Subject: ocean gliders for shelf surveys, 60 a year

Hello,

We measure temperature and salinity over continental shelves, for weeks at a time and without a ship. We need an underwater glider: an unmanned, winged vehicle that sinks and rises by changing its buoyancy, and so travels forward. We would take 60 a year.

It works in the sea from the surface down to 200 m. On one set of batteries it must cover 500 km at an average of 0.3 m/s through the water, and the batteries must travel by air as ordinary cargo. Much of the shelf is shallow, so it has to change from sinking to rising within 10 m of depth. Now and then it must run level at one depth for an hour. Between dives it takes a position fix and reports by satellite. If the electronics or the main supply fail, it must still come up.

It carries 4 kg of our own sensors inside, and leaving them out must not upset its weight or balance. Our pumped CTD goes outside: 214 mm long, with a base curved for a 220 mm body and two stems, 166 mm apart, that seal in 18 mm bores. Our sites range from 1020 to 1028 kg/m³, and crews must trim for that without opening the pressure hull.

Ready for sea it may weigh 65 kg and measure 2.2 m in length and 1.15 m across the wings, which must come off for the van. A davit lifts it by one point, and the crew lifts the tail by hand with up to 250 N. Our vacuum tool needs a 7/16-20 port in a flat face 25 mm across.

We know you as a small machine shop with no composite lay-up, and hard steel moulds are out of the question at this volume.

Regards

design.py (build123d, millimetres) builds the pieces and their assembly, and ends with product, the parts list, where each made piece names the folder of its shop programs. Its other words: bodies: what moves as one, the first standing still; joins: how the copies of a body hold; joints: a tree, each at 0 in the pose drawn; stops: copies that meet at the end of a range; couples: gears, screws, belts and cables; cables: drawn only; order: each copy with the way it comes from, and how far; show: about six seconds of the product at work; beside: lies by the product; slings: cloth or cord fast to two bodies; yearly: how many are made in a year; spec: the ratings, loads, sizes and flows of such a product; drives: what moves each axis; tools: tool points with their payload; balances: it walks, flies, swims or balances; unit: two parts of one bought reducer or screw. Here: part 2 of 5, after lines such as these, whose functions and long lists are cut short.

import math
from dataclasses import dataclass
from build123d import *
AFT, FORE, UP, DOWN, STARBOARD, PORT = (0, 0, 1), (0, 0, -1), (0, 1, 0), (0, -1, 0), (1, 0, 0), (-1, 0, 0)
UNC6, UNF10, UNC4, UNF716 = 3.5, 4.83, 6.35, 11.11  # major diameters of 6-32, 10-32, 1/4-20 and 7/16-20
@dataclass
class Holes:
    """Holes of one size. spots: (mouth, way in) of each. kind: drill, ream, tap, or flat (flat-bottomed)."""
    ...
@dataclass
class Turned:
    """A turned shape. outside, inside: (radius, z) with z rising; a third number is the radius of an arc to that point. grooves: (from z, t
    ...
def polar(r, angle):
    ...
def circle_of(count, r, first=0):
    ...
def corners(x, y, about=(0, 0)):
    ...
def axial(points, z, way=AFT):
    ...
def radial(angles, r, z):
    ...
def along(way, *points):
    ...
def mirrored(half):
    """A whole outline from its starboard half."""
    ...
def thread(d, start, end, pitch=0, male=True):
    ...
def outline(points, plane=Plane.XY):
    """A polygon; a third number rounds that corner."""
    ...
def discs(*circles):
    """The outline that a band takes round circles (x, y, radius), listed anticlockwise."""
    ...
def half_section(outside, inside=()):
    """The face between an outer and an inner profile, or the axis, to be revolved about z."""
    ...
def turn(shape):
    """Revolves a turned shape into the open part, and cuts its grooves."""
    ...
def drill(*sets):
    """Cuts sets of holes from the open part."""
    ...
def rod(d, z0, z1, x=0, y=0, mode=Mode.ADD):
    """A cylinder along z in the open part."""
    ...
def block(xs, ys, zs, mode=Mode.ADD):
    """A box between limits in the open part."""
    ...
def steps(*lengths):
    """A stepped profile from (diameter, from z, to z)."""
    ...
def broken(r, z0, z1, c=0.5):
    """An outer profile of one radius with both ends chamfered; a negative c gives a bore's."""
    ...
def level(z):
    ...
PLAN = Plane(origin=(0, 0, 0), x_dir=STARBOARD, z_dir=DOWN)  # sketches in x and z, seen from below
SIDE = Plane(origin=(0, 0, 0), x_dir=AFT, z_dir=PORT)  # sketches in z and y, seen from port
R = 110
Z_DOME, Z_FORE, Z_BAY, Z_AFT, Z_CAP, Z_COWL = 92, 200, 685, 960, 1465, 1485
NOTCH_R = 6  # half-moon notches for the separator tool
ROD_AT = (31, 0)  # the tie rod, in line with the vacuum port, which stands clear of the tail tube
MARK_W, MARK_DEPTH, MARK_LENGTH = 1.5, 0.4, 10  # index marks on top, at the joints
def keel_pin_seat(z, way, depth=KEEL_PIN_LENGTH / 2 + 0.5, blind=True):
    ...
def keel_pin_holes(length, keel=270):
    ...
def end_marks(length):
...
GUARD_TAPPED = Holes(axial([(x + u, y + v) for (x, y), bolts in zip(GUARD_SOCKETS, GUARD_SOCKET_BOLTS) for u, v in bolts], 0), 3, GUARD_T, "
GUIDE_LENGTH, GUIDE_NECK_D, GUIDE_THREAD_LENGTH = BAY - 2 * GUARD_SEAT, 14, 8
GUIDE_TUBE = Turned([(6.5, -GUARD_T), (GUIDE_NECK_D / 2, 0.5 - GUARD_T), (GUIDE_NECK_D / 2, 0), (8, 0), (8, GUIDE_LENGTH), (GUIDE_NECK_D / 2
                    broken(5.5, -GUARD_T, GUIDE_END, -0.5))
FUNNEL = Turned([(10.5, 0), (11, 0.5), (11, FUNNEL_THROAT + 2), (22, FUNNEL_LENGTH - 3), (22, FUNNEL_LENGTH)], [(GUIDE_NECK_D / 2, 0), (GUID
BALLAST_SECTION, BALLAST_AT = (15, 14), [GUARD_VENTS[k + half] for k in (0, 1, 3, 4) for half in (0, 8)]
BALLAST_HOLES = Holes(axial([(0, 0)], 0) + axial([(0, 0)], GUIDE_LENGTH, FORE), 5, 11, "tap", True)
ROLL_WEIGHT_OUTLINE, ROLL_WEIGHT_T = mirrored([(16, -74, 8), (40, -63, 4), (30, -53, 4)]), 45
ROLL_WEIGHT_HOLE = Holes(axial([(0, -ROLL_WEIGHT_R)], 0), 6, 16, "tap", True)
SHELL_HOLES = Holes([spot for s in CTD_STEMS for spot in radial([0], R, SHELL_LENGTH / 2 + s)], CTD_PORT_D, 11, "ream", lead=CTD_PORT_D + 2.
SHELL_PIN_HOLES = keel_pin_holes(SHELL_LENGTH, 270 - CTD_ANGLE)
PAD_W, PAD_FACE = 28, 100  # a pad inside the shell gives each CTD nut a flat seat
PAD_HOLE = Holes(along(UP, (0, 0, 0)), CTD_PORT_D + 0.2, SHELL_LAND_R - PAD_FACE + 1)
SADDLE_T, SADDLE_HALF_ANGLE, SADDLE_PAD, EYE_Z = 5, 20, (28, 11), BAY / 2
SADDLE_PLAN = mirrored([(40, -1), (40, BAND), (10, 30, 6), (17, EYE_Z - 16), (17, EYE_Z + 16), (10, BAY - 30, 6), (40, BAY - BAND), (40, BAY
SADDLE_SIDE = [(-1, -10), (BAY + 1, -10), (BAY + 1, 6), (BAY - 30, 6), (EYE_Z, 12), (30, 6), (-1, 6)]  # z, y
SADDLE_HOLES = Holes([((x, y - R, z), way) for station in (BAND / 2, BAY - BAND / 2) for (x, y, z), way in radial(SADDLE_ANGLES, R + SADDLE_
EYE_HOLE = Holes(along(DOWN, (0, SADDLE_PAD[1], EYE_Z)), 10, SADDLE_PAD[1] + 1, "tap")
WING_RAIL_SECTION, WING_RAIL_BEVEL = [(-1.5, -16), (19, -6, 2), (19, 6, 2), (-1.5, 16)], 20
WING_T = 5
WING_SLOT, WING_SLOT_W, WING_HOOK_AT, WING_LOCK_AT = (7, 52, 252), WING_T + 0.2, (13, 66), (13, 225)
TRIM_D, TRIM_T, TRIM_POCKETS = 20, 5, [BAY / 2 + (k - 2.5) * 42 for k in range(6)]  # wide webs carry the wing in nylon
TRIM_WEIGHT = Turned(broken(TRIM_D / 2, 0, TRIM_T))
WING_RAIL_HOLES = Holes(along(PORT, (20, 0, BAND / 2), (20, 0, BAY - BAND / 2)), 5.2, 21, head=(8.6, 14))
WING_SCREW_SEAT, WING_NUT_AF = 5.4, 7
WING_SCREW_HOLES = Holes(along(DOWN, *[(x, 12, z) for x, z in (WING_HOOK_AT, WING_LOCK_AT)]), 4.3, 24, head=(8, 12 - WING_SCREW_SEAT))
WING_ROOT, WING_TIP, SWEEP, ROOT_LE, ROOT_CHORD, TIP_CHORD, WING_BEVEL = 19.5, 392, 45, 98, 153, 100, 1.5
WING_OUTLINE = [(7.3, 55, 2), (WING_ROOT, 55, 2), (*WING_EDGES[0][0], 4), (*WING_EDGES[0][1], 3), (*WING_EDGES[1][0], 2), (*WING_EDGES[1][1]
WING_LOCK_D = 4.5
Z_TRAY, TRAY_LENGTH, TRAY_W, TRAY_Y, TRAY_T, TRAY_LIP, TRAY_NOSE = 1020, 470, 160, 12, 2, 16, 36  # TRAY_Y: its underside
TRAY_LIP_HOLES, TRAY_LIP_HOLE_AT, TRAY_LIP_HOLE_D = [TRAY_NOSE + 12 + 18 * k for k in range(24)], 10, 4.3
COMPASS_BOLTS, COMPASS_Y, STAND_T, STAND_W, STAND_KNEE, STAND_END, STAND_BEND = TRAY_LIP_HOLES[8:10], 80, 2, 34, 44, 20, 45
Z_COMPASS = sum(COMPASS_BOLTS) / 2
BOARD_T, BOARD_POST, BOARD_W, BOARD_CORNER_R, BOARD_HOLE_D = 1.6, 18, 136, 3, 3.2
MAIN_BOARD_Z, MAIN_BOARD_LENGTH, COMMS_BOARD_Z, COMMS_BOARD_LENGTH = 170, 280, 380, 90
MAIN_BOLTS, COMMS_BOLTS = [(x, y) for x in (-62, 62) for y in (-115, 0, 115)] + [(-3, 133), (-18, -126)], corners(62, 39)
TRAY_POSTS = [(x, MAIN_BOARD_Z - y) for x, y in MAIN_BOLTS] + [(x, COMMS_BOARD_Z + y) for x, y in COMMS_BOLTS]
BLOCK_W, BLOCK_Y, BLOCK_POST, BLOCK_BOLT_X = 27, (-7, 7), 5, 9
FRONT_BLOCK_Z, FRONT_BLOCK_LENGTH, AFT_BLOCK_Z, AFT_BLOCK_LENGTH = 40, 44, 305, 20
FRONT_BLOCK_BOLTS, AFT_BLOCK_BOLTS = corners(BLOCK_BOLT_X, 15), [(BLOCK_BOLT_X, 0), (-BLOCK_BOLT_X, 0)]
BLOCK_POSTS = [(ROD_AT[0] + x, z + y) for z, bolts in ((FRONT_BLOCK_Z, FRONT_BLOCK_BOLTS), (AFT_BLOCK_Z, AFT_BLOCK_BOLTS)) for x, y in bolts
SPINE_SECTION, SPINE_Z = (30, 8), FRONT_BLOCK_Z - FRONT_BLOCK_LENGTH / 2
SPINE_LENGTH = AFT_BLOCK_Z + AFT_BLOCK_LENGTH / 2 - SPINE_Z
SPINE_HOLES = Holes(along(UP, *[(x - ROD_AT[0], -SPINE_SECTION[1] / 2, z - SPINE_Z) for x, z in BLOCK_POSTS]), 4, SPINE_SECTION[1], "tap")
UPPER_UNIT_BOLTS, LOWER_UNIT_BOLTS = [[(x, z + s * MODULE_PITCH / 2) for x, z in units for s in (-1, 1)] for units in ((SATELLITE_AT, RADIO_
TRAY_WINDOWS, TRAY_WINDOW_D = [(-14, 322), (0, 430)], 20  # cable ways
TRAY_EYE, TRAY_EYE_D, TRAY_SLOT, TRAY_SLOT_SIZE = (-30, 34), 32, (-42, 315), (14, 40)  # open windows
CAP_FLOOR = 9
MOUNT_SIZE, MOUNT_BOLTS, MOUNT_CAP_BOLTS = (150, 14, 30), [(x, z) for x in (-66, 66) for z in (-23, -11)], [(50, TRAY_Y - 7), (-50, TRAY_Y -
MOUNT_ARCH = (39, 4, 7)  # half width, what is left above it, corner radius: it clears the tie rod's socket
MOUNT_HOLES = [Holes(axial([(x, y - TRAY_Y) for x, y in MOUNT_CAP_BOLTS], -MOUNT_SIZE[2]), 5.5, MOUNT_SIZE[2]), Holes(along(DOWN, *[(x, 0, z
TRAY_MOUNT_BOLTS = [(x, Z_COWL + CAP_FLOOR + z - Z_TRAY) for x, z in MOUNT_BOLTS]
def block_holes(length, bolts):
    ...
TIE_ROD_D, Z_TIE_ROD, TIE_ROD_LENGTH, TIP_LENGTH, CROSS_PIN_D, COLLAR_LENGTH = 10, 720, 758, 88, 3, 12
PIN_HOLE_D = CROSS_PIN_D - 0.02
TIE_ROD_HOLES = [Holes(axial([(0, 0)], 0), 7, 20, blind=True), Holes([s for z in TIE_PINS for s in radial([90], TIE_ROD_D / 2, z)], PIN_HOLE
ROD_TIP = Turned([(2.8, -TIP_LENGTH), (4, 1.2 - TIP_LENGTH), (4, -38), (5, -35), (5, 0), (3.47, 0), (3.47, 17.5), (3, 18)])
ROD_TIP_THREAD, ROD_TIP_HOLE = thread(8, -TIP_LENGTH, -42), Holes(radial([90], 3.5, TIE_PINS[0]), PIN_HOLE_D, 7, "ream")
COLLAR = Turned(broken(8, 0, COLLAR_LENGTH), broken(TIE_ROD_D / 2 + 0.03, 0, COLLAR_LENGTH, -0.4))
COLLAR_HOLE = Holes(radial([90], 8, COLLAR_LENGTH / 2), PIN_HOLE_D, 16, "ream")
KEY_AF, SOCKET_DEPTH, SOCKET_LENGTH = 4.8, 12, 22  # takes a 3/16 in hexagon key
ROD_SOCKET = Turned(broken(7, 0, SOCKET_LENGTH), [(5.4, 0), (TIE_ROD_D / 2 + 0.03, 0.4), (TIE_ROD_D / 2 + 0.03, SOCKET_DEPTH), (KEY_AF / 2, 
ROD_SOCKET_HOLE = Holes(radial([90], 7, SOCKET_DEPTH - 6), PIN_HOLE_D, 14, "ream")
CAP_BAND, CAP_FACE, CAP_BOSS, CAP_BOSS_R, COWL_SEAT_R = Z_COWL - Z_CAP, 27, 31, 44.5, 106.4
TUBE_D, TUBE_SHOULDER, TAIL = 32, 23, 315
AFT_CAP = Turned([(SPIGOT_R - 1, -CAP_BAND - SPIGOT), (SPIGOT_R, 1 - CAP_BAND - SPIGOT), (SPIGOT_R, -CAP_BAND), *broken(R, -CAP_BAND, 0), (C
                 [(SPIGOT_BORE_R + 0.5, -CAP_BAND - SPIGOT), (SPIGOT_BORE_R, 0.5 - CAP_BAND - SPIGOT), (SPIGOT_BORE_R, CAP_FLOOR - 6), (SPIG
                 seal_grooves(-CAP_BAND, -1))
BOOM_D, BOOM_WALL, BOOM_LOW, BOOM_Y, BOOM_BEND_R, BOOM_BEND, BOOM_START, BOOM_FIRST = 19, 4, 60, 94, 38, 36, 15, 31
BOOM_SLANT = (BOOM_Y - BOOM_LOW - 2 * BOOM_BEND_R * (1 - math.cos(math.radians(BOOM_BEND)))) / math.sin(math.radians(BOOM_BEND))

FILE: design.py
BOOM_LEVEL = BOOM_START + BOOM_FIRST + 2 * BOOM_BEND_R * math.sin(math.radians(BOOM_BEND)) + BOOM_SLANT * math.cos(math.radians(BOOM_BEND))
BOOM_BOLTS, BOOM_FLANGE, BOOM_FLANGE_GROOVE = corners(17, 10), (46, 30, 7), (22, 26.2, 1.15)
BOOM_FLANGE_HOLES = [Holes(axial([(0, 0)], 0), BOOM_D + 0.2, BOOM_FLANGE[2]), Holes(axial(BOOM_BOLTS, 0), 5.5, BOOM_FLANGE[2])]
BULKHEADS, AIR_PORT_AT, SENSOR_AT, TAIL_ANODE_AT, TAIL_PROBE_AT = [(-42, 48), (42, 48)], (-28, -15), (58, -20), (0, -60), (0, -76)
RELIEF_AT, TAIL_STUDS, TAIL_STUD_IN = (-58, -20), [(60, 12), (-60, 12)], 9
PORT_FACE_D, PORT_FACE, PORT_GLAND = 25, CAP_BOSS - 0.5, (15, 1.2)  # the vacuum tool's cup seals on a spot face round the port
AFT_CAP_OUTER_HOLES = [Holes(axial([(0, BOOM_LOW)], CAP_FACE, FORE), BOOM_D + 0.2, CAP_FACE - CAP_FLOOR), Holes(axial([(x, y + BOOM_LOW) for x, y in BOOM_BOLTS], CAP_FACE, FORE), 5, 11, "tap", True),
                       Holes(axial([*BULKHEADS, SENSOR_AT, RELIEF_AT], CAP_FACE, FORE), UNF716, CAP_FACE - CAP_FLOOR, "tap"), Holes(axial([AIR_PORT_AT], CAP_BOSS, FORE), UNF716, CAP_BOSS - CAP_FLOOR, "tap", head=PORT_GLAND),
                       Holes(axial([TAIL_ANODE_AT, *TAIL_STUDS], CAP_FACE, FORE), STUD_D, 11, "tap", True)]
PORT_SPOT, VACUUM_PORT = Holes(axial([ROD_AT], CAP_BOSS, FORE), PORT_FACE_D, CAP_BOSS - PORT_FACE, "flat"), Holes(axial([ROD_AT], PORT_FACE, FORE), UNF716, PORT_FACE - CAP_FLOOR, "tap", head=PORT_GLAND)
SENSOR_PORT = Holes(axial([SENSOR_AT], CAP_FLOOR), 12.4, 2.4, "flat", True, sink=13)  # SAE J1926 size 4, for an O-ring 3-904
AFT_CAP_INNER_HOLES = [Holes(axial(MOUNT_CAP_BOLTS, CAP_FLOOR), 5, 12, "tap", True), Holes(axial([TAIL_PROBE_AT], CAP_FLOOR), 4, 8, "tap", True), SENSOR_PORT, keel_pin_seat(-CAP_BAND, AFT)]
AFT_CAP_MARKS = [(-CAP_BAND - MARK_W, MARK_LENGTH - CAP_BAND)]
PLUG_AF, PLUG_HEAD, PLUG_HEX_FROM, PLUG_SOCKET_AF, PLUG_SOCKET_DEPTH = 14, 10, 3, 6.5, 5  # 7/16-20 vacuum plug, sealed by an O-ring under its head
VACUUM_PLUG = Turned([(4.7, -21), (UNF716 / 2, -20.1), (UNF716 / 2, 0), (9, 0), (9, PLUG_HEX_FROM), (8, PLUG_HEX_FROM + 1), (8, PLUG_HEAD - 0.8), (7.2, PLUG_HEAD)], grooves=[(-4, -2, 4.7)])
PLUG_THREAD = thread(UNF716, -21, -4)
PLUG_BORE, PLUG_VENT = Holes(axial([(0, 0)], -21), 4, 9, blind=True), Holes(radial([90], UNF716 / 2, -15), 3, UNF716)  # air passes while the plug hangs in its last threads

COWL_ROWS, COWL_WALL, COWL_DRAFT = [(R, 0), (108, 60), (99, 130), (82, 200), (59, 260), (29, TAIL)], 3, 0.02
COWL_RIM_R, COWL_RIM_ROUND = 33.5, 6  # the bead round its end
COWL_SLOT, COWL_SLOT_FLOOR, COWL_SLIT = [(11.7, 62, 10), (12.3, 92, 20), (20.6, 112, 20), (21.4, 160, 60), (27, 222, 60), (28, TAIL + 5)], 11, [(1.3, -1), (1.3, 72)]  # the slit passes the antenna
COWL_BOLTS, COWL_HOLE_D = [(22.5, 0), (-22.5, 0)], 36  # it comes off over the propeller
COWL_HOLES = [Holes(axial([(0, 0)], TAIL, FORE), COWL_HOLE_D, COWL_WALL), Holes(axial(COWL_BOLTS, TAIL, FORE), 5.2, COWL_WALL)]

RUDDER_Z, POD_Y, FIN_TOP, RUDDER_GAP = 277, (80, 112), 280, 0.7
POD_ROWS = [(127, 12, 82, 106), (147, 16, 80, 110), (185, 19, *POD_Y), (235, 19, *POD_Y), (280, 17, *POD_Y), (300, 14.5, *POD_Y), (317, 6, 82, 111)]  # z, half width, bottom, top
FIN_ROWS = [(108, 146, 18), (FIN_TOP + 2, 191, 14)]  # y, leading edge, thickness
POD_COLLAR = (23, 118)  # diameter, front
RUDDER_T, RUDDER_TE, RUDDER_TE_R, RUDDER_CLIP = 11, (38, 31), 0.8, (5, 18)  # thickness at the hinge; trailing edge behind it at root and top; its clipped lower corner
# The rudder steers within 25 degrees. Its flanks stop on two lugs under the top plate, where its encoder is homed
RUDDER_HELM, RUDDER_STOP, LUG_D, LUG_HEIGHT, LUG_ARM = 25, 28, 5, 4, 12
FLANK_ANGLE = math.degrees(math.asin((RUDDER_T / 2 - RUDDER_TE_R) / (RUDDER_TE[1] - RUDDER_TE_R)))
LUG_AT = polar(math.hypot(LUG_ARM, (RUDDER_T + LUG_D) / 2), 90 - RUDDER_STOP + FLANK_ANGLE - math.degrees(math.atan2((RUDDER_T + LUG_D) / 2, LUG_ARM)))
TOP_ROWS = [(FIN_TOP, 35, 188, 308), (FIN_TOP + 3, 40, 185, 311), (FIN_TOP + 5, 40, 185, 311), (FIN_TOP + 9, 14, 192, 304)]  # y, half width, front and rear points
TOP_SIDE = 0.27  # the share of the top plate's length that each pointed end takes at full width
BELLY_PLAN, BELLY_T = [(6, 146, 5), (16.5, 165, 60), (18.3, 195, 300), (18.3, 238, 400), (16.3, 280, 100), (13.6, 303, 30), (7, 313, 5)], 2.5  # the plate under the pod: half width, z, radius
KEEL_W, KEEL_Z, KEEL_BOTTOM = 27, (228, 301), 70  # the boss on it covers the rudder head

# The antenna's potted stem seals with an O-ring in a seat that is welded on the boom, and two screws hold its foot. Heights count from the boom's axis
SEAT_W, SEAT_TOP, SEAT_Z, ANTENNA_Z, ANTENNA_SCREWS, STEM_BORE = 11, 17, (184, 228), 200, (190, 222), 8
ANTENNA_FOOT, ANTENNA_T, STEM_GROOVE = (10, 3), 2, (-4.4, -2.4, 2.8)
ANTENNA_OUTLINE = [(195, SEAT_TOP + ANTENNA_FOOT[1]), (217, SEAT_TOP + ANTENNA_FOOT[1]), (217, 174), (205, 174)]
SEAT_BORE = Holes(along(DOWN, (0, SEAT_TOP, ANTENNA_Z)), STEM_BORE, SEAT_TOP - BOOM_D / 2 + 1, "ream", lead=STEM_BORE + 1)
SEAT_HOLES = Holes(along(DOWN, *[(0, SEAT_TOP, z) for z in ANTENNA_SCREWS]), 3, 4.5, "tap", True)
ANTENNA_HOLES = Holes(along(DOWN, *[(0, SEAT_TOP + ANTENNA_FOOT[1], z) for z in ANTENNA_SCREWS]), 3.4, ANTENNA_FOOT[1])
BOOM_HOLE = Holes(along(DOWN, (0, BOOM_Y + BOOM_D / 2, ANTENNA_Z)), STEM_BORE + 0.5, BOOM_WALL + 2.5)
BOOM_MOTOR_D, BOOM_MOTOR_DEPTH = 14, 50  # the boom's end is drilled out for the rudder motor

# The rudder head counts from where the boom's axis meets the rudder's
HEAD_Z, HEAD_TOP, HEAD_BOTTOM, HEAD_CORNER_R, END_FLANGE_T, END_SOCKET = (-20, 19), 15, -19, 3.5, 8, 4
HEAD_SCREWS = [(8.5, 11.5), (-8.5, 11.5), (0, -15)]  # the driver passes on both sides of the antenna's seat
HEAD_PINS, HEAD_PIN_DEPTH = [(7.5, -14.5), (-7.5, -14.5)], 4
RUDDER_HEAD_OUTLINE = mirrored([(11.5, HEAD_BOTTOM, 1), (11.5, HEAD_TOP, HEAD_CORNER_R)])
BOOM_END = RUDDER_Z + HEAD_Z[0] - END_FLANGE_T + END_SOCKET
BOOM_MOTOR_HOLE = Holes(axial([(0, BOOM_Y)], BOOM_END, FORE), BOOM_MOTOR_D, BOOM_MOTOR_DEPTH, blind=True)
END_FLANGE_GROOVE = (16, 20.2, 1.15)
END_FLANGE_HOLES = [Holes(axial([(0, 0)], 0), BOOM_D + 0.2, END_SOCKET, "flat"), Holes(axial([(0, 0)], 0), 13.5, END_FLANGE_T), Holes(axial(HEAD_SCREWS, 0), 3.4, END_FLANGE_T), Holes(axial(HEAD_PINS, 0), PIN_HOLE_D, END_FLANGE_T, "ream")]
HEAD_FRONT_HOLES = [Holes(axial([(0, 0)], HEAD_Z[0]), 9.5, 15.5, "flat"), Holes(axial([(0, 0)], HEAD_Z[0]), 10, 7, "tap", pitch=0.5), Holes(axial(HEAD_SCREWS, HEAD_Z[0]), 3, 7.5, "tap", True),
                    Holes(axial(HEAD_PINS, HEAD_Z[0]), 3.05, HEAD_PIN_DEPTH + 0.5, "ream", True)]
FIN_SCREWS, BELLY_SCREWS = [(-9, -14), (0, 14)], [(6, 14), (-6, 14)]  # y, z and x, z
PLUG_ROOM = 7.6
HEAD_UNDER_HOLES = [Holes(along(UP, (0, HEAD_BOTTOM + PLUG_ROOM, 0)), 14, 17, "ream", lead=14.9), Holes(along(UP, (0, HEAD_BOTTOM, 0)), 15, PLUG_ROOM, "flat"), Holes(along(UP, (0, HEAD_BOTTOM, 0)), 16, 6, "tap", pitch=1),
                    Holes(along(UP, (0, HEAD_BOTTOM, 0)), 6.1, HEAD_TOP - HEAD_BOTTOM, "ream"), Holes(along(UP, *[(x, HEAD_BOTTOM, z) for x, z in BELLY_SCREWS]), 3, 8.5, "tap", True)]
# Two O-rings 6 x 1.5 stand still in a gland, squeezed 19% on the polished shaft, with a back-up ring between them.
HEAD_BUSH_SEAT = Holes(along(DOWN, (0, HEAD_TOP, 0)), 9.5, 2.5, "ream")
HEAD_GLAND = Holes(along(DOWN, (0, HEAD_TOP - HEAD_BUSH_SEAT.depth, 0)), 8.4, 5.5, "ream", lead=9.2)
GLAND_RINGS, BACKUP_RING = (8, 10.8), (8.9, 1)  # heights of the O-rings; the back-up ring's underside and thickness
GLAND_NOSE = 0.7  # the bush fills the lead-in
RUDDER_BUSH = Turned([*steps((HEAD_GLAND.d - 0.1, -GLAND_NOSE, 0)), *broken(HEAD_BUSH_SEAT.d / 2 + 0.03, 0, HEAD_BUSH_SEAT.depth, 0.3)], broken(3.04, -GLAND_NOSE, HEAD_BUSH_SEAT.depth, -0.2))
HEAD_SIDE_HOLES = Holes(along(PORT, *[(11.5, y, z) for y, z in FIN_SCREWS]), 3, 23, "tap")
MODULE, PINION_TEETH, WHEEL_TEETH, BEVEL_FACE = 0.5, 16, 24, 2.2
WHEEL_FACE, RUDDER_BEARING = -2.8, (-12, -8)
GEAR_PLUG_END = HEAD_BOTTOM - 2  # its flange seats on the head, and so sets the wheel's height in the mesh
GEAR_PLUG = Turned([*broken(9.5, GEAR_PLUG_END, HEAD_BOTTOM, 0.3), (8, HEAD_BOTTOM), (8, -14.6), (6.96, -13.6), (6.96, -6.4), (6.6, -6)],
                   [(0, GEAR_PLUG_END), (0, -13), (3.5, -13), (3.5, RUDDER_BEARING[0]), (4.495, RUDDER_BEARING[0]), (4.495, -6.3), (4.8, -6)], [(-9.6, -7.6, 5.85), (HEAD_BOTTOM, HEAD_BOTTOM + 1.5, 7.3)])
GEAR_PLUG_THREAD, GEAR_PLUG_SLOT = thread(16, HEAD_BOTTOM + 1.5, -14, 1), 1.5
TANG, TANG_T, TANG_SCREWS, SHAFT_FLAT = (18.5, 42), 3, (26, 37), 1.5
RUDDER_SHAFT = Turned([(1.7, RUDDER_BEARING[0]), (2.003, RUDDER_BEARING[0] + 0.3), (2.003, WHEEL_FACE), (2.6, WHEEL_FACE), (2.98, WHEEL_FACE + 1.1), (2.98, TANG[1] - 0.4), (2.6, TANG[1])])
TANG_HOLES = Holes(along(PORT, *[(TANG_T / 2, 0, z) for z in TANG_SCREWS]), 3, TANG_T, "tap")
PIVOT_HEAD, PIVOT_INSERT, PIVOT_SLOT = 3, 6, 1  # the rudder's upper pivot screws into an insert in the top plate
PIVOT = Turned([(1.2, -13), (1.5, -12.7), (1.5, -PIVOT_INSERT - 0.5), (2, -PIVOT_INSERT), (2, 0), (3, 0), (3, PIVOT_HEAD - 0.3), (2.7, PIVOT_HEAD)], grooves=[(-1.5, 0, 1.55)])
PIVOT_THREAD = thread(4, -PIVOT_INSERT - 0.5, -1.5)

WEIGHT_Y, WEIGHT_D, WEIGHT_Z, WEIGHT_LENGTH, WEIGHT_TUBE, WEIGHT_TUBE_Z = 36, 30, 140, 180, (35, 2), (108, 290)
DROP_WEIGHT = Turned([(WEIGHT_D / 2 - 1, 0), (WEIGHT_D / 2, 1), (WEIGHT_D / 2, WEIGHT_LENGTH - WEIGHT_D / 2), (0, WEIGHT_LENGTH, -WEIGHT_D / 2)])
WEIGHT_BORE, WEIGHT_HOLE = Holes(axial([(0, 0)], 0), 6.8, 52, blind=True), Holes(axial([(0, 0)], 0), 8, 14, "tap")
FLOOD_HOLES = Holes(radial((45, 135, 225, 315), WEIGHT_TUBE[0] / 2, 18), 10, WEIGHT_TUBE[1] + 1)  # the sea reaches the burn wire, and fills in behind the weight
WEIGHT_SLOT, WEIGHT_SLOT_W, WEIGHT_SLOT_ANGLE = (70, 165), 4, 60  # from, to; from starboard up
SPRING_D, SPRING_WIRE, SPRING_FREE, SPRING_COILS, SPRING_FITTED = 28, 1.8, 142, 10, WEIGHT_Z - WEIGHT_TUBE_Z[0]  # 56 N and 3 J: it throws the weight out nose down too
FRONT_CLAMP_Z, FRONT_CLAMP_T, AFT_CLAMP_Z, AFT_CLAMP_T, CLAMP_FOOT, CLAMP_HALF, POWER_PLUG_AT, POWER_PLUG_D = 100, 16, 235, 12, -24, 21.5, (-17, 56), 12
CLAMP_SIDES = [(7, CLAMP_FOOT, 4), (CLAMP_HALF, -9, 16)]
FRONT_CLAMP_OUTLINE = mirrored([*CLAMP_SIDES, (CLAMP_HALF, WEIGHT_Y + CLAMP_HALF, 21)])
# A folded shell on the aft clamp's lobe guards the power socket.
LOBE_X, LOBE_TOP, GUARD_SHELL_T, GUARD_SHELL_LENGTH, GUARD_SHELL_LEGS, GUARD_SHELL_BEND_R, GUARD_SHELL_SLANT = (-25, -3), 65, 1, 55, (14, 9), 1, 45
AFT_CLAMP_OUTLINE = [*FRONT_CLAMP_OUTLINE[:2], (CLAMP_HALF, WEIGHT_Y + CLAMP_HALF - 4, 12), (LOBE_X[1] + 9, LOBE_TOP - 9, 8), (LOBE_X[1], LOBE_TOP, 3), (LOBE_X[0], LOBE_TOP, 4), (LOBE_X[0], 50, 5), (-CLAMP_HALF, 45, 6), *FRONT_CLAMP_OUTLINE[4:]]
GUARD_SHELL_X, SHELL_SCREW_AT = (LOBE_X[0] - 0.2, LOBE_X[1] + 0.3), (-8, AFT_CLAMP_T / 2)
GUARD_SHELL_HOLE = Holes(along(DOWN, (SHELL_SCREW_AT[0], GUARD_SHELL_T, SHELL_SCREW_AT[1])), 3.4, GUARD_SHELL_T)
SHELL_SCREW_HOLE = Holes(along(DOWN, (SHELL_SCREW_AT[0], LOBE_TOP, SHELL_SCREW_AT[1])), 3, 6.5, "tap", True)
WEIGHT_SEAT, RETURN_AT = WEIGHT_TUBE_Z[0] - FRONT_CLAMP_Z, (11, WEIGHT_Y + 4)  # the burn wire's return lead ends under a screw, so that tube and weight are the cathode
# The wire hangs between two swaged ferrules, and bends freely over 58 in its hollow anchor, so that the weight lies on its tube: 131 MPa of pull and 115 of bending, against 1000.
# Only 5 of it is bare: 21 mg, which 0.2 A parts in seven minutes. The front ferrule is the pin for the lead's plug. Places count from the clamp's front face
BURN_WIRE_D, BURN_SLEEVE_D, FERRULE_D, BURN_GAP, BURN_NOSE, BURN_NOSE_D, BURN_PIN, BURN_FREE_END, BURN_SHOULDER, BURN_END = 0.8, 1.2, 2.4, (22, 27), -12, 5, -19, 80, 84, 90
Z_ANCHOR, ANCHOR_THREAD, BURN_PLUG_END = WEIGHT_Z - FRONT_CLAMP_Z, 12, -28


def clamp_side_holes(t):
    return Holes(along(PORT, (CLAMP_HALF, 0, t - 6), (CLAMP_HALF, WEIGHT_Y, t - 4)), 4, 7, "tap")


FRONT_CLAMP_HOLES = [Holes(axial([(0, 0)], FRONT_CLAMP_T, FORE), TUBE_D + 0.2, FRONT_CLAMP_T, "flat"), Holes(axial([(0, WEIGHT_Y)], FRONT_CLAMP_T, FORE), WEIGHT_TUBE[0] + 0.2, FRONT_CLAMP_T - WEIGHT_SEAT, "flat"),
                     Holes(axial([(0, WEIGHT_Y)], WEIGHT_SEAT, FORE), 8.2, WEIGHT_SEAT, sink=11), Holes(axial([RETURN_AT], 0), 3, WEIGHT_SEAT, "tap")]
AFT_CLAMP_HOLES = [Holes(axial([(0, 0)], AFT_CLAMP_T, FORE), TUBE_D + 0.2, AFT_CLAMP_T, "flat"), Holes(axial([(0, WEIGHT_Y)], AFT_CLAMP_T, FORE), WEIGHT_TUBE[0] + 0.2, AFT_CLAMP_T, "flat"), Holes(axial([POWER_PLUG_AT], AFT_CLAMP_T, FORE), POWER_PLUG_D - 0.6, AFT_CLAMP_T, "ream")]
CLAMP_FOOT_HOLE = Holes(along(UP, (0, CLAMP_FOOT, AFT_CLAMP_T / 2)), 4, 10, "tap")
CROSSBAR_T, CROSSBAR_FOOT = 12, -22
CROSSBAR_Z = TAIL - COWL_WALL - CROSSBAR_T
CROSSBAR_OUTLINE = mirrored([(6, CROSSBAR_FOOT, 3), (16, -14, 8), (19.5, -5.5, 3), (27, -5, 4), (27, 5, 4), (19.5, 5.5, 3), (16.5, 13, 8), (7, 19, 8)])
CROSSBAR_HOLES = [Holes(axial([(0, 0)], CROSSBAR_T, FORE), TUBE_D + 0.2, CROSSBAR_T, "flat"), Holes(axial(COWL_BOLTS, CROSSBAR_T, FORE), UNF10, CROSSBAR_T, "tap")]
CROSSBAR_SET = Holes(along(UP, (0, CROSSBAR_FOOT, CROSSBAR_T / 2)), 4, 8, "tap")
BLADDER_T, BLADDER_INLET, SCREEN_D, SCREEN_T = 1, (AIR_PORT_AT[0], 84), 8, 2  # a sintered disc fills the inlet, and bears the lower skin when the sea presses it flat
BLADDER_OUTLINE = mirrored([(96, 42, 12), (84, 150, 40), (48, 252, 14)])  # 1.1 litres slack, 1.4 stretched into the cowling's belly
BLADDER_BOLT = (0, AFT_CLAMP_Z + AFT_CLAMP_T / 2)  # through the wide seam at its aft end; the tube holds its front

# The thruster counts from the tail tube's aft end
MOUNT_Z, MOUNT_T, CAN_BEARING_Z, MAGNET_Z, CAN_END, STUB_END = -24, 6, -6, (5, 23), 27, 57
SET_GROOVE_R, SET_GROOVES = TUBE_D / 2 - 0.5, (FRONT_CLAMP_Z + FRONT_CLAMP_T - 6, AFT_CLAMP_Z + AFT_CLAMP_T - 6, CROSSBAR_Z + CROSSBAR_T / 2)  # the set screws of clamps and crossbar seat in them
TAIL_TUBE = Turned([(14, 11), (15, 12), (15, TUBE_SHOULDER), (15.7, TUBE_SHOULDER), (TUBE_D / 2, TUBE_SHOULDER + 0.5), (TUBE_D / 2, TAIL - 0.3), (15.7, TAIL)],
                   [(12.5, 11), (12.5, TAIL + MOUNT_Z), (13, TAIL + MOUNT_Z), (13, TAIL - 11), (13.5, TAIL - 10), (13.5, TAIL - 8), (14, TAIL - 8), (14, TAIL)],
                   [(20, TUBE_SHOULDER, 14), (25, 27.7, 14.5), *[(z - 2.2, z + 2.2, SET_GROOVE_R) for z in SET_GROOVES]])
TAIL_TUBE_THREADS = [thread(30, 11, 20, 1.5), thread(28, TAIL - 8, TAIL, 1, male=False)]
MOTOR_MOUNT = Turned(broken(12.95, 0, MOUNT_T, 0.2), [(6.01, 0), (6.01, MOUNT_T)])
MOTOR_MOUNT_HOLES = Holes(axial([(x, -y) for x, y in GEARMOTOR_BOLTS], MOUNT_T, FORE), 2.4, MOUNT_T, sink=4.5)
CAN_FRONT, CAN_GAP = MOUNT_Z + MOUNT_T, 0.3  # its flange stands off the tube, so that its front clamps the motor mount
CAN_SEAT_R = 9.515  # the bearing's outer ring slides in it
CAN = Turned([(12.5, CAN_FRONT), (12.96, CAN_FRONT + 0.8), (12.96, -7.5), (14, -6.5), (14, CAN_GAP), *broken(TUBE_D / 2, CAN_GAP, 4, 0.3), (10, 4), (10, CAN_END - 0.5), (9.5, CAN_END), (4, CAN_END), (4, STUB_END - 0.5), (3.5, STUB_END)],
             [(9.8, CAN_FRONT), (CAN_SEAT_R, CAN_FRONT + 0.3), (CAN_SEAT_R, CAN_BEARING_Z + 5), (8.75, CAN_BEARING_Z + 5), (8.75, CAN_END - 3), (0, CAN_END - 3), (0, STUB_END)], [(-15.5, -13.5, 11.85), (-2, CAN_GAP, 13.3)])
CAN_THREAD, CAN_HOLE = thread(28, -7.5, -2, 1), Holes(axial([(0, 0)], STUB_END, FORE), 4, 11, "tap", True)
CAN_SPANNER_HOLES = Holes(axial(circle_of(2, 13), 4, FORE), 3, 2, blind=True)
ROTOR = Turned([(5.7, CAN_FRONT + 1), (6, CAN_FRONT + 1.3), (6, CAN_BEARING_Z), (5.003, CAN_BEARING_Z), (5.003, MAGNET_Z[1] - 0.5), (4.5, MAGNET_Z[1])])
ROTOR_BORE, ROTOR_SET = Holes(axial([(0, 0)], CAN_FRONT + 1), 4, 11, "ream", True), Holes(radial([90], 6, CAN_FRONT + 6), 3, 5, "tap")
SLEEVE_END, HUB_END, HUB_FLATS, HUB_FLATS_FROM = 37, STUB_END - 0.2, 18, 40
SLEEVE = Turned(broken(17, 5, SLEEVE_END), broken(14.5, 5, SLEEVE_END, -0.4))
HUB = Turned([(14, CAN_END + 0.3), (14.54, CAN_END + 1.3), (14.54, SLEEVE_END), (17, SLEEVE_END), (17, HUB_FLATS_FROM), (12, HUB_END, -40)], broken(4.08, CAN_END + 0.3, HUB_END, -0.4))
HUB_KEY_ANGLES, HUB_KEY_Z, HUB_KEY_LENGTH = (90, 270), 32.5, 8  # two pins lock the hub in its sleeve, whose grip fades in cold water
SLEEVE_KEY_HOLES, HUB_KEY_HOLES = Holes(radial(HUB_KEY_ANGLES, 17, HUB_KEY_Z), PIN_HOLE_D, 3, "ream"), Holes(radial(HUB_KEY_ANGLES, 14.54, HUB_KEY_Z), 3, 6, blind=True)
BLADE_PIN, BLADE_ROOT_R, BLADE_ROOT_T, HUB_SLOT_W, HUB_SLOT_FLOOR = (11, 47), 4.3, 5, 5.4, 5.4
HUB_PIN_HOLES = Holes(along(DOWN, *[(s * BLADE_PIN[0], HUB_FLATS / 2, BLADE_PIN[1]) for s in (1, -1)]), 2.95, HUB_FLATS, "ream")
BLADE_ROWS = [(12, 7.6, 4.4, 60), (26, 18, 5, 36), (42, 23, 3.4, 24), (58, 20, 2.4, 19), (70, 12, 1.6, 16), (74, 5, 1.3, 15)]  # from the pin, chord, thickness, pitch angle


# ---------------------------------------------------------------- hull and nose


def turned_piece(shape, *holes):
    with BuildPart() as piece:
        turn(shape)
        drill(*holes)
    return piece.part


def plate(face, thickness, *holes):
    with BuildPart() as piece:
        extrude(face, thickness, dir=AFT)
        drill(*holes)
    return piece.part


def index_marks(spans):
    """Engraves lines along the top of the open part."""
    with BuildSketch(PLAN.offset(MARK_DEPTH - R)) as lines:
        for z0, z1 in spans:
            SlotCenterPoint((0, (z0 + z1) / 2), (0, z1), MARK_W)
    extrude(lines.sketch, 2 * MARK_DEPTH, dir=UP, mode=Mode.SUBTRACT)


def hull(shape, length):
    with BuildPart() as section:
        turn(shape)
        index_marks(end_marks(length))
        drill(keel_pin_holes(length))
    return section.part


def make_fore_hull():
    return hull(FORE_HULL, FORE_LENGTH)


def make_aft_hull():
    return hull(AFT_HULL, AFT_LENGTH)


def make_bay_shell():
    return turned_piece(BAY_SHELL, SHELL_HOLES, SHELL_PIN_HOLES)

def make_dome():
    with BuildPart() as dome:
        with BuildSketch(Plane.XZ):
            with Locations((0, NOSE_ELLIPSE)):
                Ellipse(R, NOSE_ELLIPSE)
            Rectangle(R, Z_DOME - 0.2, align=Align.MIN, mode=Mode.INTERSECT)
        revolve(axis=Axis.Z)
        with BuildSketch(Plane.XZ):
            with Locations((0, NOSE_ELLIPSE)):
                Ellipse(R - DOME_WALL, NOSE_ELLIPSE - DOME_WALL)
            Rectangle(LIP_R + 0.25, Z_DOME, align=Align.MIN, mode=Mode.INTERSECT)
        revolve(axis=Axis.Z, mode=Mode.SUBTRACT)
        rod(DOME_PORT_D, -1, 10, mode=Mode.SUBTRACT)
        drill(DOME_HOLES)
    return dome.part


def notch(centres):
    with Locations(*centres):
        Sphere(NOTCH_R, rotation=(0, 0, 90), mode=Mode.SUBTRACT)


def make_nose_cap():
    with BuildPart() as cap:
        turn(NOSE_CAP)
        notch(CAP_NOTCHES)
        index_marks(NOSE_MARKS)
        drill(*CAP_FRONT_HOLES, *CAP_AFT_HOLES, CAP_SIDE_HOLES, NOSE_POCKETS)
    return cap.part


def make_pump_head():
    with BuildPart() as head:
        turn(PUMP_HEAD)
        for x, y in HEAD_POCKETS:
            rod(HEAD_POCKET_D, -HEAD_T, HEAD_POCKET_DEPTH - HEAD_T, x, y, Mode.SUBTRACT)
        drill(*HEAD_HOLES)
    return head.part


def make_altimeter_bracket():
    reach = math.tan(math.radians((90 - GLIDE_ANGLE) / 2))
    upper, lower = [SHELF_PLANE.from_local_coords((0, SHELF, -t)) for t in (0, BRACKET_T)]
    outer_r = BRACKET_BEND_R + BRACKET_T
    side = [(0, BRACKET_FOOT), (0, BRACKET_BEND_Y + outer_r * reach, outer_r), (upper.Z, upper.Y), (lower.Z, lower.Y), (-BRACKET_T, BRACKET_BEND_Y + BRACKET_BEND_R * reach, BRACKET_BEND_R), (-BRACKET_T, BRACKET_FOOT)]
    with BuildPart() as bracket:
        extrude(outline(side, SIDE), BRACKET_W / 2, both=True)
        drill(Holes(axial(BRACKET_BOLTS, 0, FORE), 4.5, BRACKET_T), altimeter_holes())
    return bracket.part


def altimeter_holes():
    return Holes([(tuple(SHELF_PLANE.from_local_coords((x, ALTIMETER_AT + y, 0))), tuple(-SHELF_PLANE.z_dir)) for x, y in ALTIMETER_BOLTS], 3.4, BRACKET_T)


# ---------------------------------------------------------------- pump


def make_retainer():
    with BuildPart() as retainer:
        turn(RETAINER)
        for side in (1, -1):
            block((side * RETAINER_FLATS / 2, side * 30), (-15, 15), (RETAINER.outside[0][1], RETAINER_FLATS_TO), Mode.SUBTRACT)
    return retainer.part


def make_piston():
    return turned_piece(PISTON)


def make_cylinder():
    return turned_piece(CYLINDER, *CYLINDER_HOLES)


def make_piston_rod():
    return turned_piece(PISTON_ROD, ROD_HOLES)


def make_column():
    with BuildPart() as column:
        turn(COLUMN)
        for side in (1, -1):
            block((-6, 6), (side * COLUMN_AF / 2, side * 7), COLUMN_FLATS, Mode.SUBTRACT)
        drill(COLUMN_HOLE)
    return column.part


def make_yoke():
    with BuildPart() as yoke:
        extrude(discs(*YOKE_OUTLINE), YOKE_T)
        rod(YOKE_BORE_D, 0, YOKE_T, mode=Mode.SUBTRACT)
        rod(YOKE_RECESS_D, YOKE_WEB, YOKE_T, mode=Mode.SUBTRACT)
        drill(*YOKE_HOLES, MAGNET_HOLE)
    return yoke.part


def make_yoke_bush():
    return turned_piece(YOKE_BUSH)


def frame_section(width=FRAME_W):
    """A disc with two flats that clears the pitch battery's bore."""
    with BuildSketch() as section:
        Circle(FRAME_R)
        Rectangle(width, 2 * FRAME_R + 2, mode=Mode.INTERSECT)
    return section.sketch.face()


def make_thrust_plate():
    with BuildPart() as thrust:
        extrude(outline(THRUST_OUTLINE), THRUST_T)
        extrude(frame_section(), THRUST_BOSS)
        rod(THRUST_SEAT_D, 0, THRUST_SEAT, mode=Mode.SUBTRACT)
        drill(*THRUST_FRONT_HOLES, *THRUST_AFT_HOLES)
    return thrust.part


def make_gearbox_flange():
    return plate(frame_section(), GEAR_FLANGE_T, *GEAR_FLANGE_HOLES)


def flat_bar(section, length, holes):
    with BuildPart() as bar:
        with BuildSketch():
            Rectangle(*section)
        extrude(amount=length)
        drill(holes)
    return bar.part


def make_frame_rail():
    return flat_bar(RAIL_SECTION, RAIL_LENGTH, RAIL_HOLES)


def tie_plate_outline():
    with BuildSketch() as sketch:
        add(frame_section(TIE_PLATE_W))
        with Locations(SOCKET_AT):
            Circle(SOCKET_D / 2, mode=Mode.SUBTRACT)
            Rectangle(TIE_PLATE_W / 2, SOCKET_D / 2, align=(Align.MAX, Align.CENTER), mode=Mode.SUBTRACT)  # the harness goes in sideways
    return sketch.sketch.face()


def make_tie_plate():
    return plate(tie_plate_outline(), TIE_PLATE_T, *TIE_PLATE_HOLES)


def make_tie_boss():
    return turned_piece(TIE_BOSS, TIE_BOSS_HOLE)


# ---------------------------------------------------------------- pitch drive and batteries


def channel_rooms():
    return [outline([(x, z, ROOM_R) for x, z in corners(ROOM_W / 2, (z1 - z0) / 2, (0, (z0 + z1) / 2))], PLAN.offset(CHANNEL_H / 2)) for z0, z1 in CHANNEL_ROOMS]


def channel_slots():
    with BuildSketch(SIDE.offset(CHANNEL_W / 2)) as slots:
        with Locations(*[(z, 0) for z in CHANNEL_SLOTS]):
            SlotOverall(*SLOT_SIZE)
    return slots.sketch.faces()


def make_pitch_channel():
    with BuildPart() as channel:
        block((-CHANNEL_W / 2, CHANNEL_W / 2), (-CHANNEL_H / 2, CHANNEL_H / 2), (0, CHANNEL_LENGTH))
        for room in channel_rooms():
            extrude(room, ROOM_DEPTH, dir=UP, mode=Mode.SUBTRACT)
        for slot in channel_slots():
            extrude(slot, CHANNEL_W, dir=STARBOARD, mode=Mode.SUBTRACT)
        block((LEAD_WAY_X - LEAD_WAY_W / 2, LEAD_WAY_X + LEAD_WAY_W / 2), (CHANNEL_H / 2 - LEAD_WAY_W, CHANNEL_H / 2), (0, CHANNEL_LENGTH), Mode.SUBTRACT)
        drill(*CHANNEL_FRONT_HOLES, *CHANNEL_AFT_HOLES)
    return channel.part


def make_pitch_screw():
    return turned_piece(PITCH_SCREW, PITCH_SCREW_BORE, PITCH_SCREW_SET)


def nut_outline():
    return outline([(*p, NUT_NECK_R) if len(p) == 2 else p for p in NUT_OUTLINE])


def make_pitch_nut():
    return plate(nut_outline(), NUT_T, *NUT_HOLES)


def motor_plate_outline():
    return outline([(x, y, 2) for x, y in corners(CHANNEL_W / 2, CHANNEL_H / 2)])


def make_motor_plate():
    with BuildPart() as motor_plate:
        extrude(motor_plate_outline(), MOTOR_PLATE_T, dir=AFT)
        with BuildSketch():
            with Locations((LEAD_WAY_X, CHANNEL_H / 2)):
                SlotOverall(2 * LEAD_WAY_W, LEAD_WAY_W, rotation=90)
        extrude(amount=MOTOR_PLATE_T, mode=Mode.SUBTRACT)
        drill(*MOTOR_PLATE_HOLES)
    return motor_plate.part


def battery_blank(spacers, top=None, ears=False, keyhole=False):
    """An end plate's outline. Its lobes glide in the hull's bore. With top it is the lower part of the ring."""
    with BuildSketch() as sketch:
        Circle(END_PLATE_R)
        with Locations(*spacers):
            Circle(GLIDE_R - SPACER_R)
        Circle(END_PLATE_BORE if top is None else AFT_PLATE_BORE, mode=Mode.SUBTRACT)
        if top is None:
            width, low, high = TUNNEL
            add(outline([(x, y, 3) for x, y in corners(width / 2, (high - low) / 2, (0, (high + low) / 2))]), mode=Mode.SUBTRACT)
        elif ears:
            x, y = BATTERY_POSTS[0]
            add(outline(mirrored([(x - 13, top, 6), (x - 13, y + 10), (R, y + 10), (R, R)])), mode=Mode.SUBTRACT)
        else:
            add(outline(mirrored([(R, top), (R, R)])), mode=Mode.SUBTRACT)
        if keyhole:
            with Locations(BATTERY_SCREW_AT):
                Rectangle(14, 24, mode=Mode.SUBTRACT)
            for k, length in enumerate(VENT_LENGTHS, -(len(VENT_LENGTHS) // 2)):
                with Locations(*[(s * VENT_AT[0] + k * VENT_STEP, VENT_AT[1]) for s in (1, -1)]):
                    SlotOverall(length, VENT_W, rotation=90, mode=Mode.SUBTRACT)
    return sketch.sketch.face()


def make_pitch_front_plate():
    return plate(battery_blank(PITCH_SPACERS), FRONT_PLATE_T, *PITCH_FRONT_HOLES)


def make_pitch_rear_plate():
    return plate(battery_blank(PITCH_SPACERS, keyhole=True), END_PLATE_T, *PITCH_REAR_HOLES)


def make_aft_front_plate():
    return plate(battery_blank(AFT_SPACERS, AFT_PLATE_TOP, ears=True), FRONT_PLATE_T, *AFT_FRONT_HOLES)


def make_aft_rear_plate():
    return plate(battery_blank(AFT_SPACERS, AFT_PLATE_TOP), END_PLATE_T, AFT_REAR_HOLES)


def spacer(length):
    with BuildPart() as bar:
        rod(SPACER_D, 0, length)
        drill(spacer_holes(length))
    return bar.part


def make_pitch_spacer():
    return spacer(PITCH_LAYERS * PACK_LENGTH)


def make_aft_spacer():
    return spacer(AFT_LAYERS * PACK_LENGTH)


def make_battery_post():
    return turned_piece(BATTERY_POST, POST_HOLE, POST_CROSS_HOLE)


# ---------------------------------------------------------------- science bay and wings


def make_stiffener_ring():
    with BuildPart() as ring:
        turn(STIFFENER)
        notch(RING_NOTCHES)
        index_marks(RING_MARKS)
        drill(*RING_FACE_HOLES, *RING_SIDE_HOLES, RING_PIN_SEAT)
    return ring.part


SCIENCE_POSTS = [(x, SCIENCE_BOARD_Y - y) for x, y in SCIENCE_BOLTS]
GUARD_POST_HOLES = Holes(axial(SCIENCE_POSTS, 0), 4.2, GUARD_T, "ream")


def guard_blank():
    with BuildSketch() as sketch:
        Circle(GUARD_R)
        for places, d in ((GUARD_BOLTS, 4.5), (GUARD_VENTS, GUARD_VENT_D), ([ROD_AT], GUIDE_NECK_D + 0.3), ([ROLL_WEIGHT_AT], 6.6), (BAY_RODS + BATTERY_POSTS, 2 * GUARD_NOTCH_R)):
            with Locations(*places):
                Circle(d / 2, mode=Mode.SUBTRACT)
        for place, window in zip(GUARD_SOCKETS, SOCKET_WINDOWS):
            with Locations(place):
                RectangleRounded(*window, 1, mode=Mode.SUBTRACT)
    return sketch.sketch.face()


def make_guard_plate():
    return plate(guard_blank(), GUARD_T, GUARD_TAPPED, GUARD_POST_HOLES)


def make_guide_tube():
    return turned_piece(GUIDE_TUBE)


def make_guide_funnel():
    return turned_piece(FUNNEL)


def make_ballast_bar():
    return flat_bar(BALLAST_SECTION, GUIDE_LENGTH, BALLAST_HOLES)


def make_roll_weight():
    return plate(outline(ROLL_WEIGHT_OUTLINE), ROLL_WEIGHT_T, ROLL_WEIGHT_HOLE)


def pad_outline():
    with BuildSketch() as sketch:
        with Locations((0, -PAD_FACE)):
            Circle(SHELL_LAND_R)
        Rectangle(PAD_W, 10, align=(Align.CENTER, Align.MIN), mode=Mode.INTERSECT)
    return sketch.sketch.face()


def make_ctd_pad():
    return plate(level(-PAD_W / 2) * pad_outline(), PAD_W, PAD_HOLE)


def saddle_outline():
    width, height = SADDLE_PAD
    with BuildSketch() as sketch:
        with Locations((0, -R)):
            Circle(R + SADDLE_T)
        add(outline(mirrored([(width / 2 + 6, 0), (width / 2, height, 2)])))
        fillet([v for v in sketch.vertices() if 0 < v.Y < SADDLE_T], 7)
        with Locations((0, -R)):
            Circle(R, mode=Mode.SUBTRACT)
        x, y = polar(2 * R, 90 - SADDLE_HALF_ANGLE)
        add(outline([(0, -R), (x, y - R), (-x, y - R)]), mode=Mode.INTERSECT)
    return sketch.sketch.face()


def make_eye_saddle():
    with BuildPart() as saddle:
        extrude(saddle_outline(), BAY, dir=AFT)
        extrude(outline(SADDLE_PLAN, PLAN), 20, both=True, mode=Mode.INTERSECT)
        extrude(outline(SADDLE_SIDE, SIDE), 45, both=True, mode=Mode.INTERSECT)
        drill(SADDLE_HOLES, EYE_HOLE)
    return saddle.part


def make_wing_rail():
    depth, (floor, front, rear) = WING_RAIL_SECTION[1][0], WING_SLOT
    plan = [(-2, -2), (4, -2, 3), (depth + 1, WING_RAIL_BEVEL), (depth + 1, BAY - WING_RAIL_BEVEL), (4, BAY + 2, 3), (-2, BAY + 2)]
    with BuildPart() as rail:
        extrude(outline(WING_RAIL_SECTION, level(-2)), BAY + 4)
        extrude(outline(plan, PLAN), 20, both=True, mode=Mode.INTERSECT)
        rod(2 * R, -3, BAY + 3, x=-R, mode=Mode.SUBTRACT)
        block((floor, depth + 1), (-WING_SLOT_W / 2, WING_SLOT_W / 2), (front, rear), Mode.SUBTRACT)
        drill(Holes(along(STARBOARD, *[(-2, 0, z) for z in TRIM_POCKETS]), TRIM_D + 0.4, TRIM_T + 2.2, "flat"), WING_RAIL_HOLES, WING_SCREW_HOLES)
        with BuildSketch(PLAN.offset(WING_SCREW_SEAT)) as nut_pockets:
            with Locations(WING_HOOK_AT, WING_LOCK_AT):
                add(hexagon(WING_NUT_AF + 0.3))
        extrude(nut_pockets.sketch, 10, dir=DOWN, mode=Mode.SUBTRACT)
    return rail.part


def make_trim_weight():
    return turned_piece(TRIM_WEIGHT)


def make_trim_disc():
    return turned_piece(TRIM_DISC)


def wing_hook():
    x, y = WING_HOOK_AT
    with BuildSketch() as hook:
        SlotCenterPoint((x, y - 6), (x, y), WING_LOCK_D)
    return hook.sketch.face()


def make_wing():
    with BuildPart() as wing:
        extrude(outline(WING_OUTLINE), WING_T / 2, both=True)
        chamfer(wing.edges().filter_by(Plane.XY), WING_BEVEL)
        extrude(wing_hook(), WING_T, both=True, mode=Mode.SUBTRACT)
        rod(WING_LOCK_D, -WING_T, WING_T, *WING_LOCK_AT, Mode.SUBTRACT)
    return wing.part


# ---------------------------------------------------------------- tray, boards and tie rod

TRAY_FLAT_HALF = TRAY_W / 2 - 2 * TRAY_T
TRAY_POST_HOLES = Holes(axial(TRAY_POSTS, 0), 4.2, TRAY_T, "ream")

def tray_floor():
    with BuildSketch() as floor:
        add(outline(mirrored([(TRAY_FLAT_HALF - 32, 0, 5), (TRAY_FLAT_HALF, TRAY_NOSE), (TRAY_FLAT_HALF, TRAY_LENGTH)])))
        for places, d in ((UPPER_UNIT_BOLTS + LOWER_UNIT_BOLTS, 3.4), (TRAY_MOUNT_BOLTS + BLOCK_POSTS, 4.5), (TRAY_WINDOWS, TRAY_WINDOW_D), ([TRAY_EYE], TRAY_EYE_D)):
            with Locations(*places):
                Circle(d / 2, mode=Mode.SUBTRACT)
        with Locations(TRAY_SLOT):
            RectangleRounded(*TRAY_SLOT_SIZE, 2, mode=Mode.SUBTRACT)
    return floor.sketch.face()


def make_tray():
    """Its top face is z = 0, and its lips point along +z."""
    half = TRAY_W / 2
    with BuildPart() as tray:
        extrude(tray_floor(), TRAY_T)
        for s in (1, -1):
            lip = [(s * (TRAY_FLAT_HALF - 1), 0), (s * half, 0, 2 * TRAY_T), (s * half, TRAY_LIP), (s * (half - TRAY_T), TRAY_LIP), (s * (half - TRAY_T), TRAY_T, TRAY_T), (s * (TRAY_FLAT_HALF - 1), TRAY_T)]
            extrude(outline(lip, Plane.XZ.offset(-TRAY_NOSE)), TRAY_LENGTH - TRAY_NOSE, dir=UP)
            drill(Holes(along((-s, 0, 0), *[(s * half, y, TRAY_LIP_HOLE_AT) for y in TRAY_LIP_HOLES]), TRAY_LIP_HOLE_D, TRAY_T))
        drill(TRAY_POST_HOLES)
    return tray.part


STAND_X, STAND_FOOT = -TRAY_W / 2, TRAY_Y + TRAY_T - TRAY_LIP
STAND_SHOULDER = STAND_X + COMPASS_Y - STAND_T - STAND_KNEE
STAND_LIP_HOLES = Holes(along(STARBOARD, *[(STAND_X - STAND_T, TRAY_Y + TRAY_T - TRAY_LIP_HOLE_AT, z - Z_COMPASS) for z in COMPASS_BOLTS]), TRAY_LIP_HOLE_D, STAND_T)
STAND_SHELF_HOLES = Holes(along(UP, *[(s * MODULE_PITCH / 2, COMPASS_Y - STAND_T, 0) for s in (1, -1)]), 3.4, STAND_T)


def make_compass_bracket():
    out, t = STAND_T * math.tan(math.radians(STAND_BEND / 2)), STAND_T
    inner = [(STAND_X, STAND_FOOT), (STAND_X, STAND_KNEE, t), (STAND_SHOULDER, COMPASS_Y - t, t), (STAND_END, COMPASS_Y - t)]
    outer = [(STAND_END, COMPASS_Y), (STAND_SHOULDER - out, COMPASS_Y, 2 * t), (STAND_X - t, STAND_KNEE + out, 2 * t), (STAND_X - t, STAND_FOOT)]
    return plate(outline(inner + outer, level(-STAND_W / 2)), STAND_W, STAND_LIP_HOLES, STAND_SHELF_HOLES)


def mount_outline():
    (width, height, _), (half, crown, r) = MOUNT_SIZE, MOUNT_ARCH
    return outline(mirrored([(half, -crown, r), (half, -height), (width / 2, -height), (width / 2, 0)]))


def make_tray_mount():
    return plate(level(-MOUNT_SIZE[2]) * mount_outline(), MOUNT_SIZE[2], *MOUNT_HOLES)


def make_spine():
    return flat_bar(SPINE_SECTION, SPINE_LENGTH, SPINE_HOLES)


def board_corners(width, length, notch=None):
    """notch: the inner corner of a cut-out at the first corner."""
    (x, y), *others = corners(width / 2, length / 2)
    return [(x, notch[1]), notch, (notch[0], y), *others] if notch else [(x, y), *others]


def board_outline(points):
    return outline([(x, y, BOARD_CORNER_R) for x, y in points])


def board(points, bolts):
    return plate(board_outline(points), BOARD_T, Holes(axial(bolts, 0), BOARD_HOLE_D, BOARD_T))


def make_main_board():
    return board(board_corners(BOARD_W, MAIN_BOARD_LENGTH), MAIN_BOLTS)


def make_comms_board():
    return board(board_corners(BOARD_W, COMMS_BOARD_LENGTH), COMMS_BOLTS)


def make_science_board():
    return board(board_corners(*SCIENCE_BOARD, SCIENCE_NOTCH), SCIENCE_BOLTS)


def support_block(length, bolts):
    with BuildPart() as support:
        block((-BLOCK_W / 2, BLOCK_W / 2), BLOCK_Y, (-length / 2, length / 2))
        drill(*block_holes(length, bolts))
    return support.part


def make_front_block():
    return support_block(FRONT_BLOCK_LENGTH, FRONT_BLOCK_BOLTS)


def make_aft_block():
    return support_block(AFT_BLOCK_LENGTH, AFT_BLOCK_BOLTS)


def make_tie_rod():
    with BuildPart() as bar:
        rod(TIE_ROD_D, 0, TIE_ROD_LENGTH)
        drill(*TIE_ROD_HOLES)
    return bar.part


def make_rod_tip():
    return turned_piece(ROD_TIP, ROD_TIP_HOLE)


def make_rod_collar():
    return turned_piece(COLLAR, COLLAR_HOLE)


def hexagon(across_flats, z=0):
    return outline(circle_of(6, across_flats / math.sqrt(3), 30), level(z))


def make_rod_socket():
    with BuildPart() as socket:
        turn(ROD_SOCKET)
        extrude(Rot(0, 0, 30) * hexagon(KEY_AF), SOCKET_LENGTH, mode=Mode.SUBTRACT)
        drill(ROD_SOCKET_HOLE)
    return socket.part


# ---------------------------------------------------------------- tail


def make_aft_cap():
    with BuildPart() as cap:
        turn(AFT_CAP)
        index_marks(AFT_CAP_MARKS)
        drill(*AFT_CAP_OUTER_HOLES, PORT_SPOT, VACUUM_PORT, *AFT_CAP_INNER_HOLES)
    return cap.part


def plug_socket():
    """For a 1/4 in hexagon key; round corners."""
    return outline([(x, y, 1.1) for x, y in circle_of(6, PLUG_SOCKET_AF / math.sqrt(3), 30)], level(PLUG_HEAD))


def make_vacuum_plug():
    with BuildPart() as plug:
        turn(VACUUM_PLUG)
        with BuildSketch(level(PLUG_HEX_FROM)):
            Circle(PLUG_AF)
            add(hexagon(PLUG_AF), mode=Mode.SUBTRACT)
        extrude(amount=PLUG_HEAD, mode=Mode.SUBTRACT)
        extrude(plug_socket(), PLUG_SOCKET_DEPTH, dir=FORE, mode=Mode.SUBTRACT)
        drill(PLUG_BORE, PLUG_VENT)
    return plug.part


def cowl_section(wall, end):
    """Half of the cowling's outside, or of a surface that lies a wall's thickness under it."""
    slopes = [0] + [(b[0] - a[0]) / (b[1] - a[1]) for a, b in zip(COWL_ROWS, COWL_ROWS[2:] + COWL_ROWS[-1:])]
    rows = [(r - wall * math.hypot(1, s), z) for (r, z), s in zip(COWL_ROWS, slopes)]
    with BuildSketch(Plane.XZ) as section:
        with BuildLine():
            Spline(*rows, tangents=((-COWL_DRAFT, 1), (-0.65, 1)))
            Polyline(rows[-1], (0, TAIL), (0, 0), rows[0])
        make_face()
        Rectangle(R + 1, end, align=Align.MIN, mode=Mode.INTERSECT)
    return section.sketch


def cowl_form(wall=0):
    """The solid that the cowling's skin covers, or the room inside it."""
    r, corner = COWL_RIM_R - wall, TAIL - COWL_RIM_ROUND
    with BuildPart() as form:
        revolve(cowl_section(wall, corner), Axis.Z)
        turn(Turned([(r, corner - 10), (r, corner), (COWL_RIM_R - COWL_RIM_ROUND, TAIL - wall, wall - COWL_RIM_ROUND)]))
    return form.part


def make_cowling():
    with BuildPart() as cowling:
        add(cowl_form())
        add(cowl_form(COWL_WALL), mode=Mode.SUBTRACT)
        extrude(outline(mirrored(COWL_SLOT), PLAN.offset(-COWL_SLOT_FLOOR)), R, dir=UP, mode=Mode.SUBTRACT)
        extrude(outline(mirrored(COWL_SLIT), PLAN), R + 1, dir=UP, mode=Mode.SUBTRACT)
        drill(*COWL_HOLES)
    return cowling.part


def make_boom():
    rise, turn_z = BOOM_Y - BOOM_LOW, BOOM_START + BOOM_FIRST + BOOM_BEND_R * math.tan(math.radians(BOOM_BEND / 2))
    with BuildPart() as boom:
        with BuildLine() as path:
            FilletPolyline((0, BOOM_LOW, BOOM_START), (0, BOOM_LOW, turn_z), (0, BOOM_Y, turn_z + rise / math.tan(math.radians(BOOM_BEND))), (0, BOOM_Y, BOOM_END), radius=BOOM_BEND_R)
        with BuildSketch(Plane((0, BOOM_LOW, BOOM_START))):
            Circle(BOOM_D / 2)
            Circle(BOOM_D / 2 - BOOM_WALL, mode=Mode.SUBTRACT)
        sweep(path=path.wire())
        drill(BOOM_MOTOR_HOLE, BOOM_HOLE)
    return boom.part


def face_groove(groove, z, way):
    """An O-ring groove in a flat face of the open part."""
    inner, outer, depth = groove
    z0, z1 = sorted((z, z + way * depth))
    revolve(half_section(steps((outer, z0, z1)), steps((inner, z0, z1))), Axis.Z, mode=Mode.SUBTRACT)


def boom_flange_outline():
    return outline([(x, y, 5) for x, y in corners(BOOM_FLANGE[0] / 2, BOOM_FLANGE[1] / 2)])


def make_boom_flange():
    with BuildPart() as flange:
        extrude(boom_flange_outline(), BOOM_FLANGE[2])
        face_groove(BOOM_FLANGE_GROOVE, 0, 1)
        drill(*BOOM_FLANGE_HOLES)
    return flange.part


def seat_outline():
    with BuildSketch() as sketch:
        add(outline(mirrored([(SEAT_W / 2, 0), (SEAT_W / 2, SEAT_TOP, 0.5)])))
        Circle(BOOM_D / 2, mode=Mode.SUBTRACT)
    return sketch.sketch.face()


def make_antenna_seat():
    return plate(level(SEAT_Z[0]) * seat_outline(), SEAT_Z[1] - SEAT_Z[0], SEAT_BORE, SEAT_HOLES)
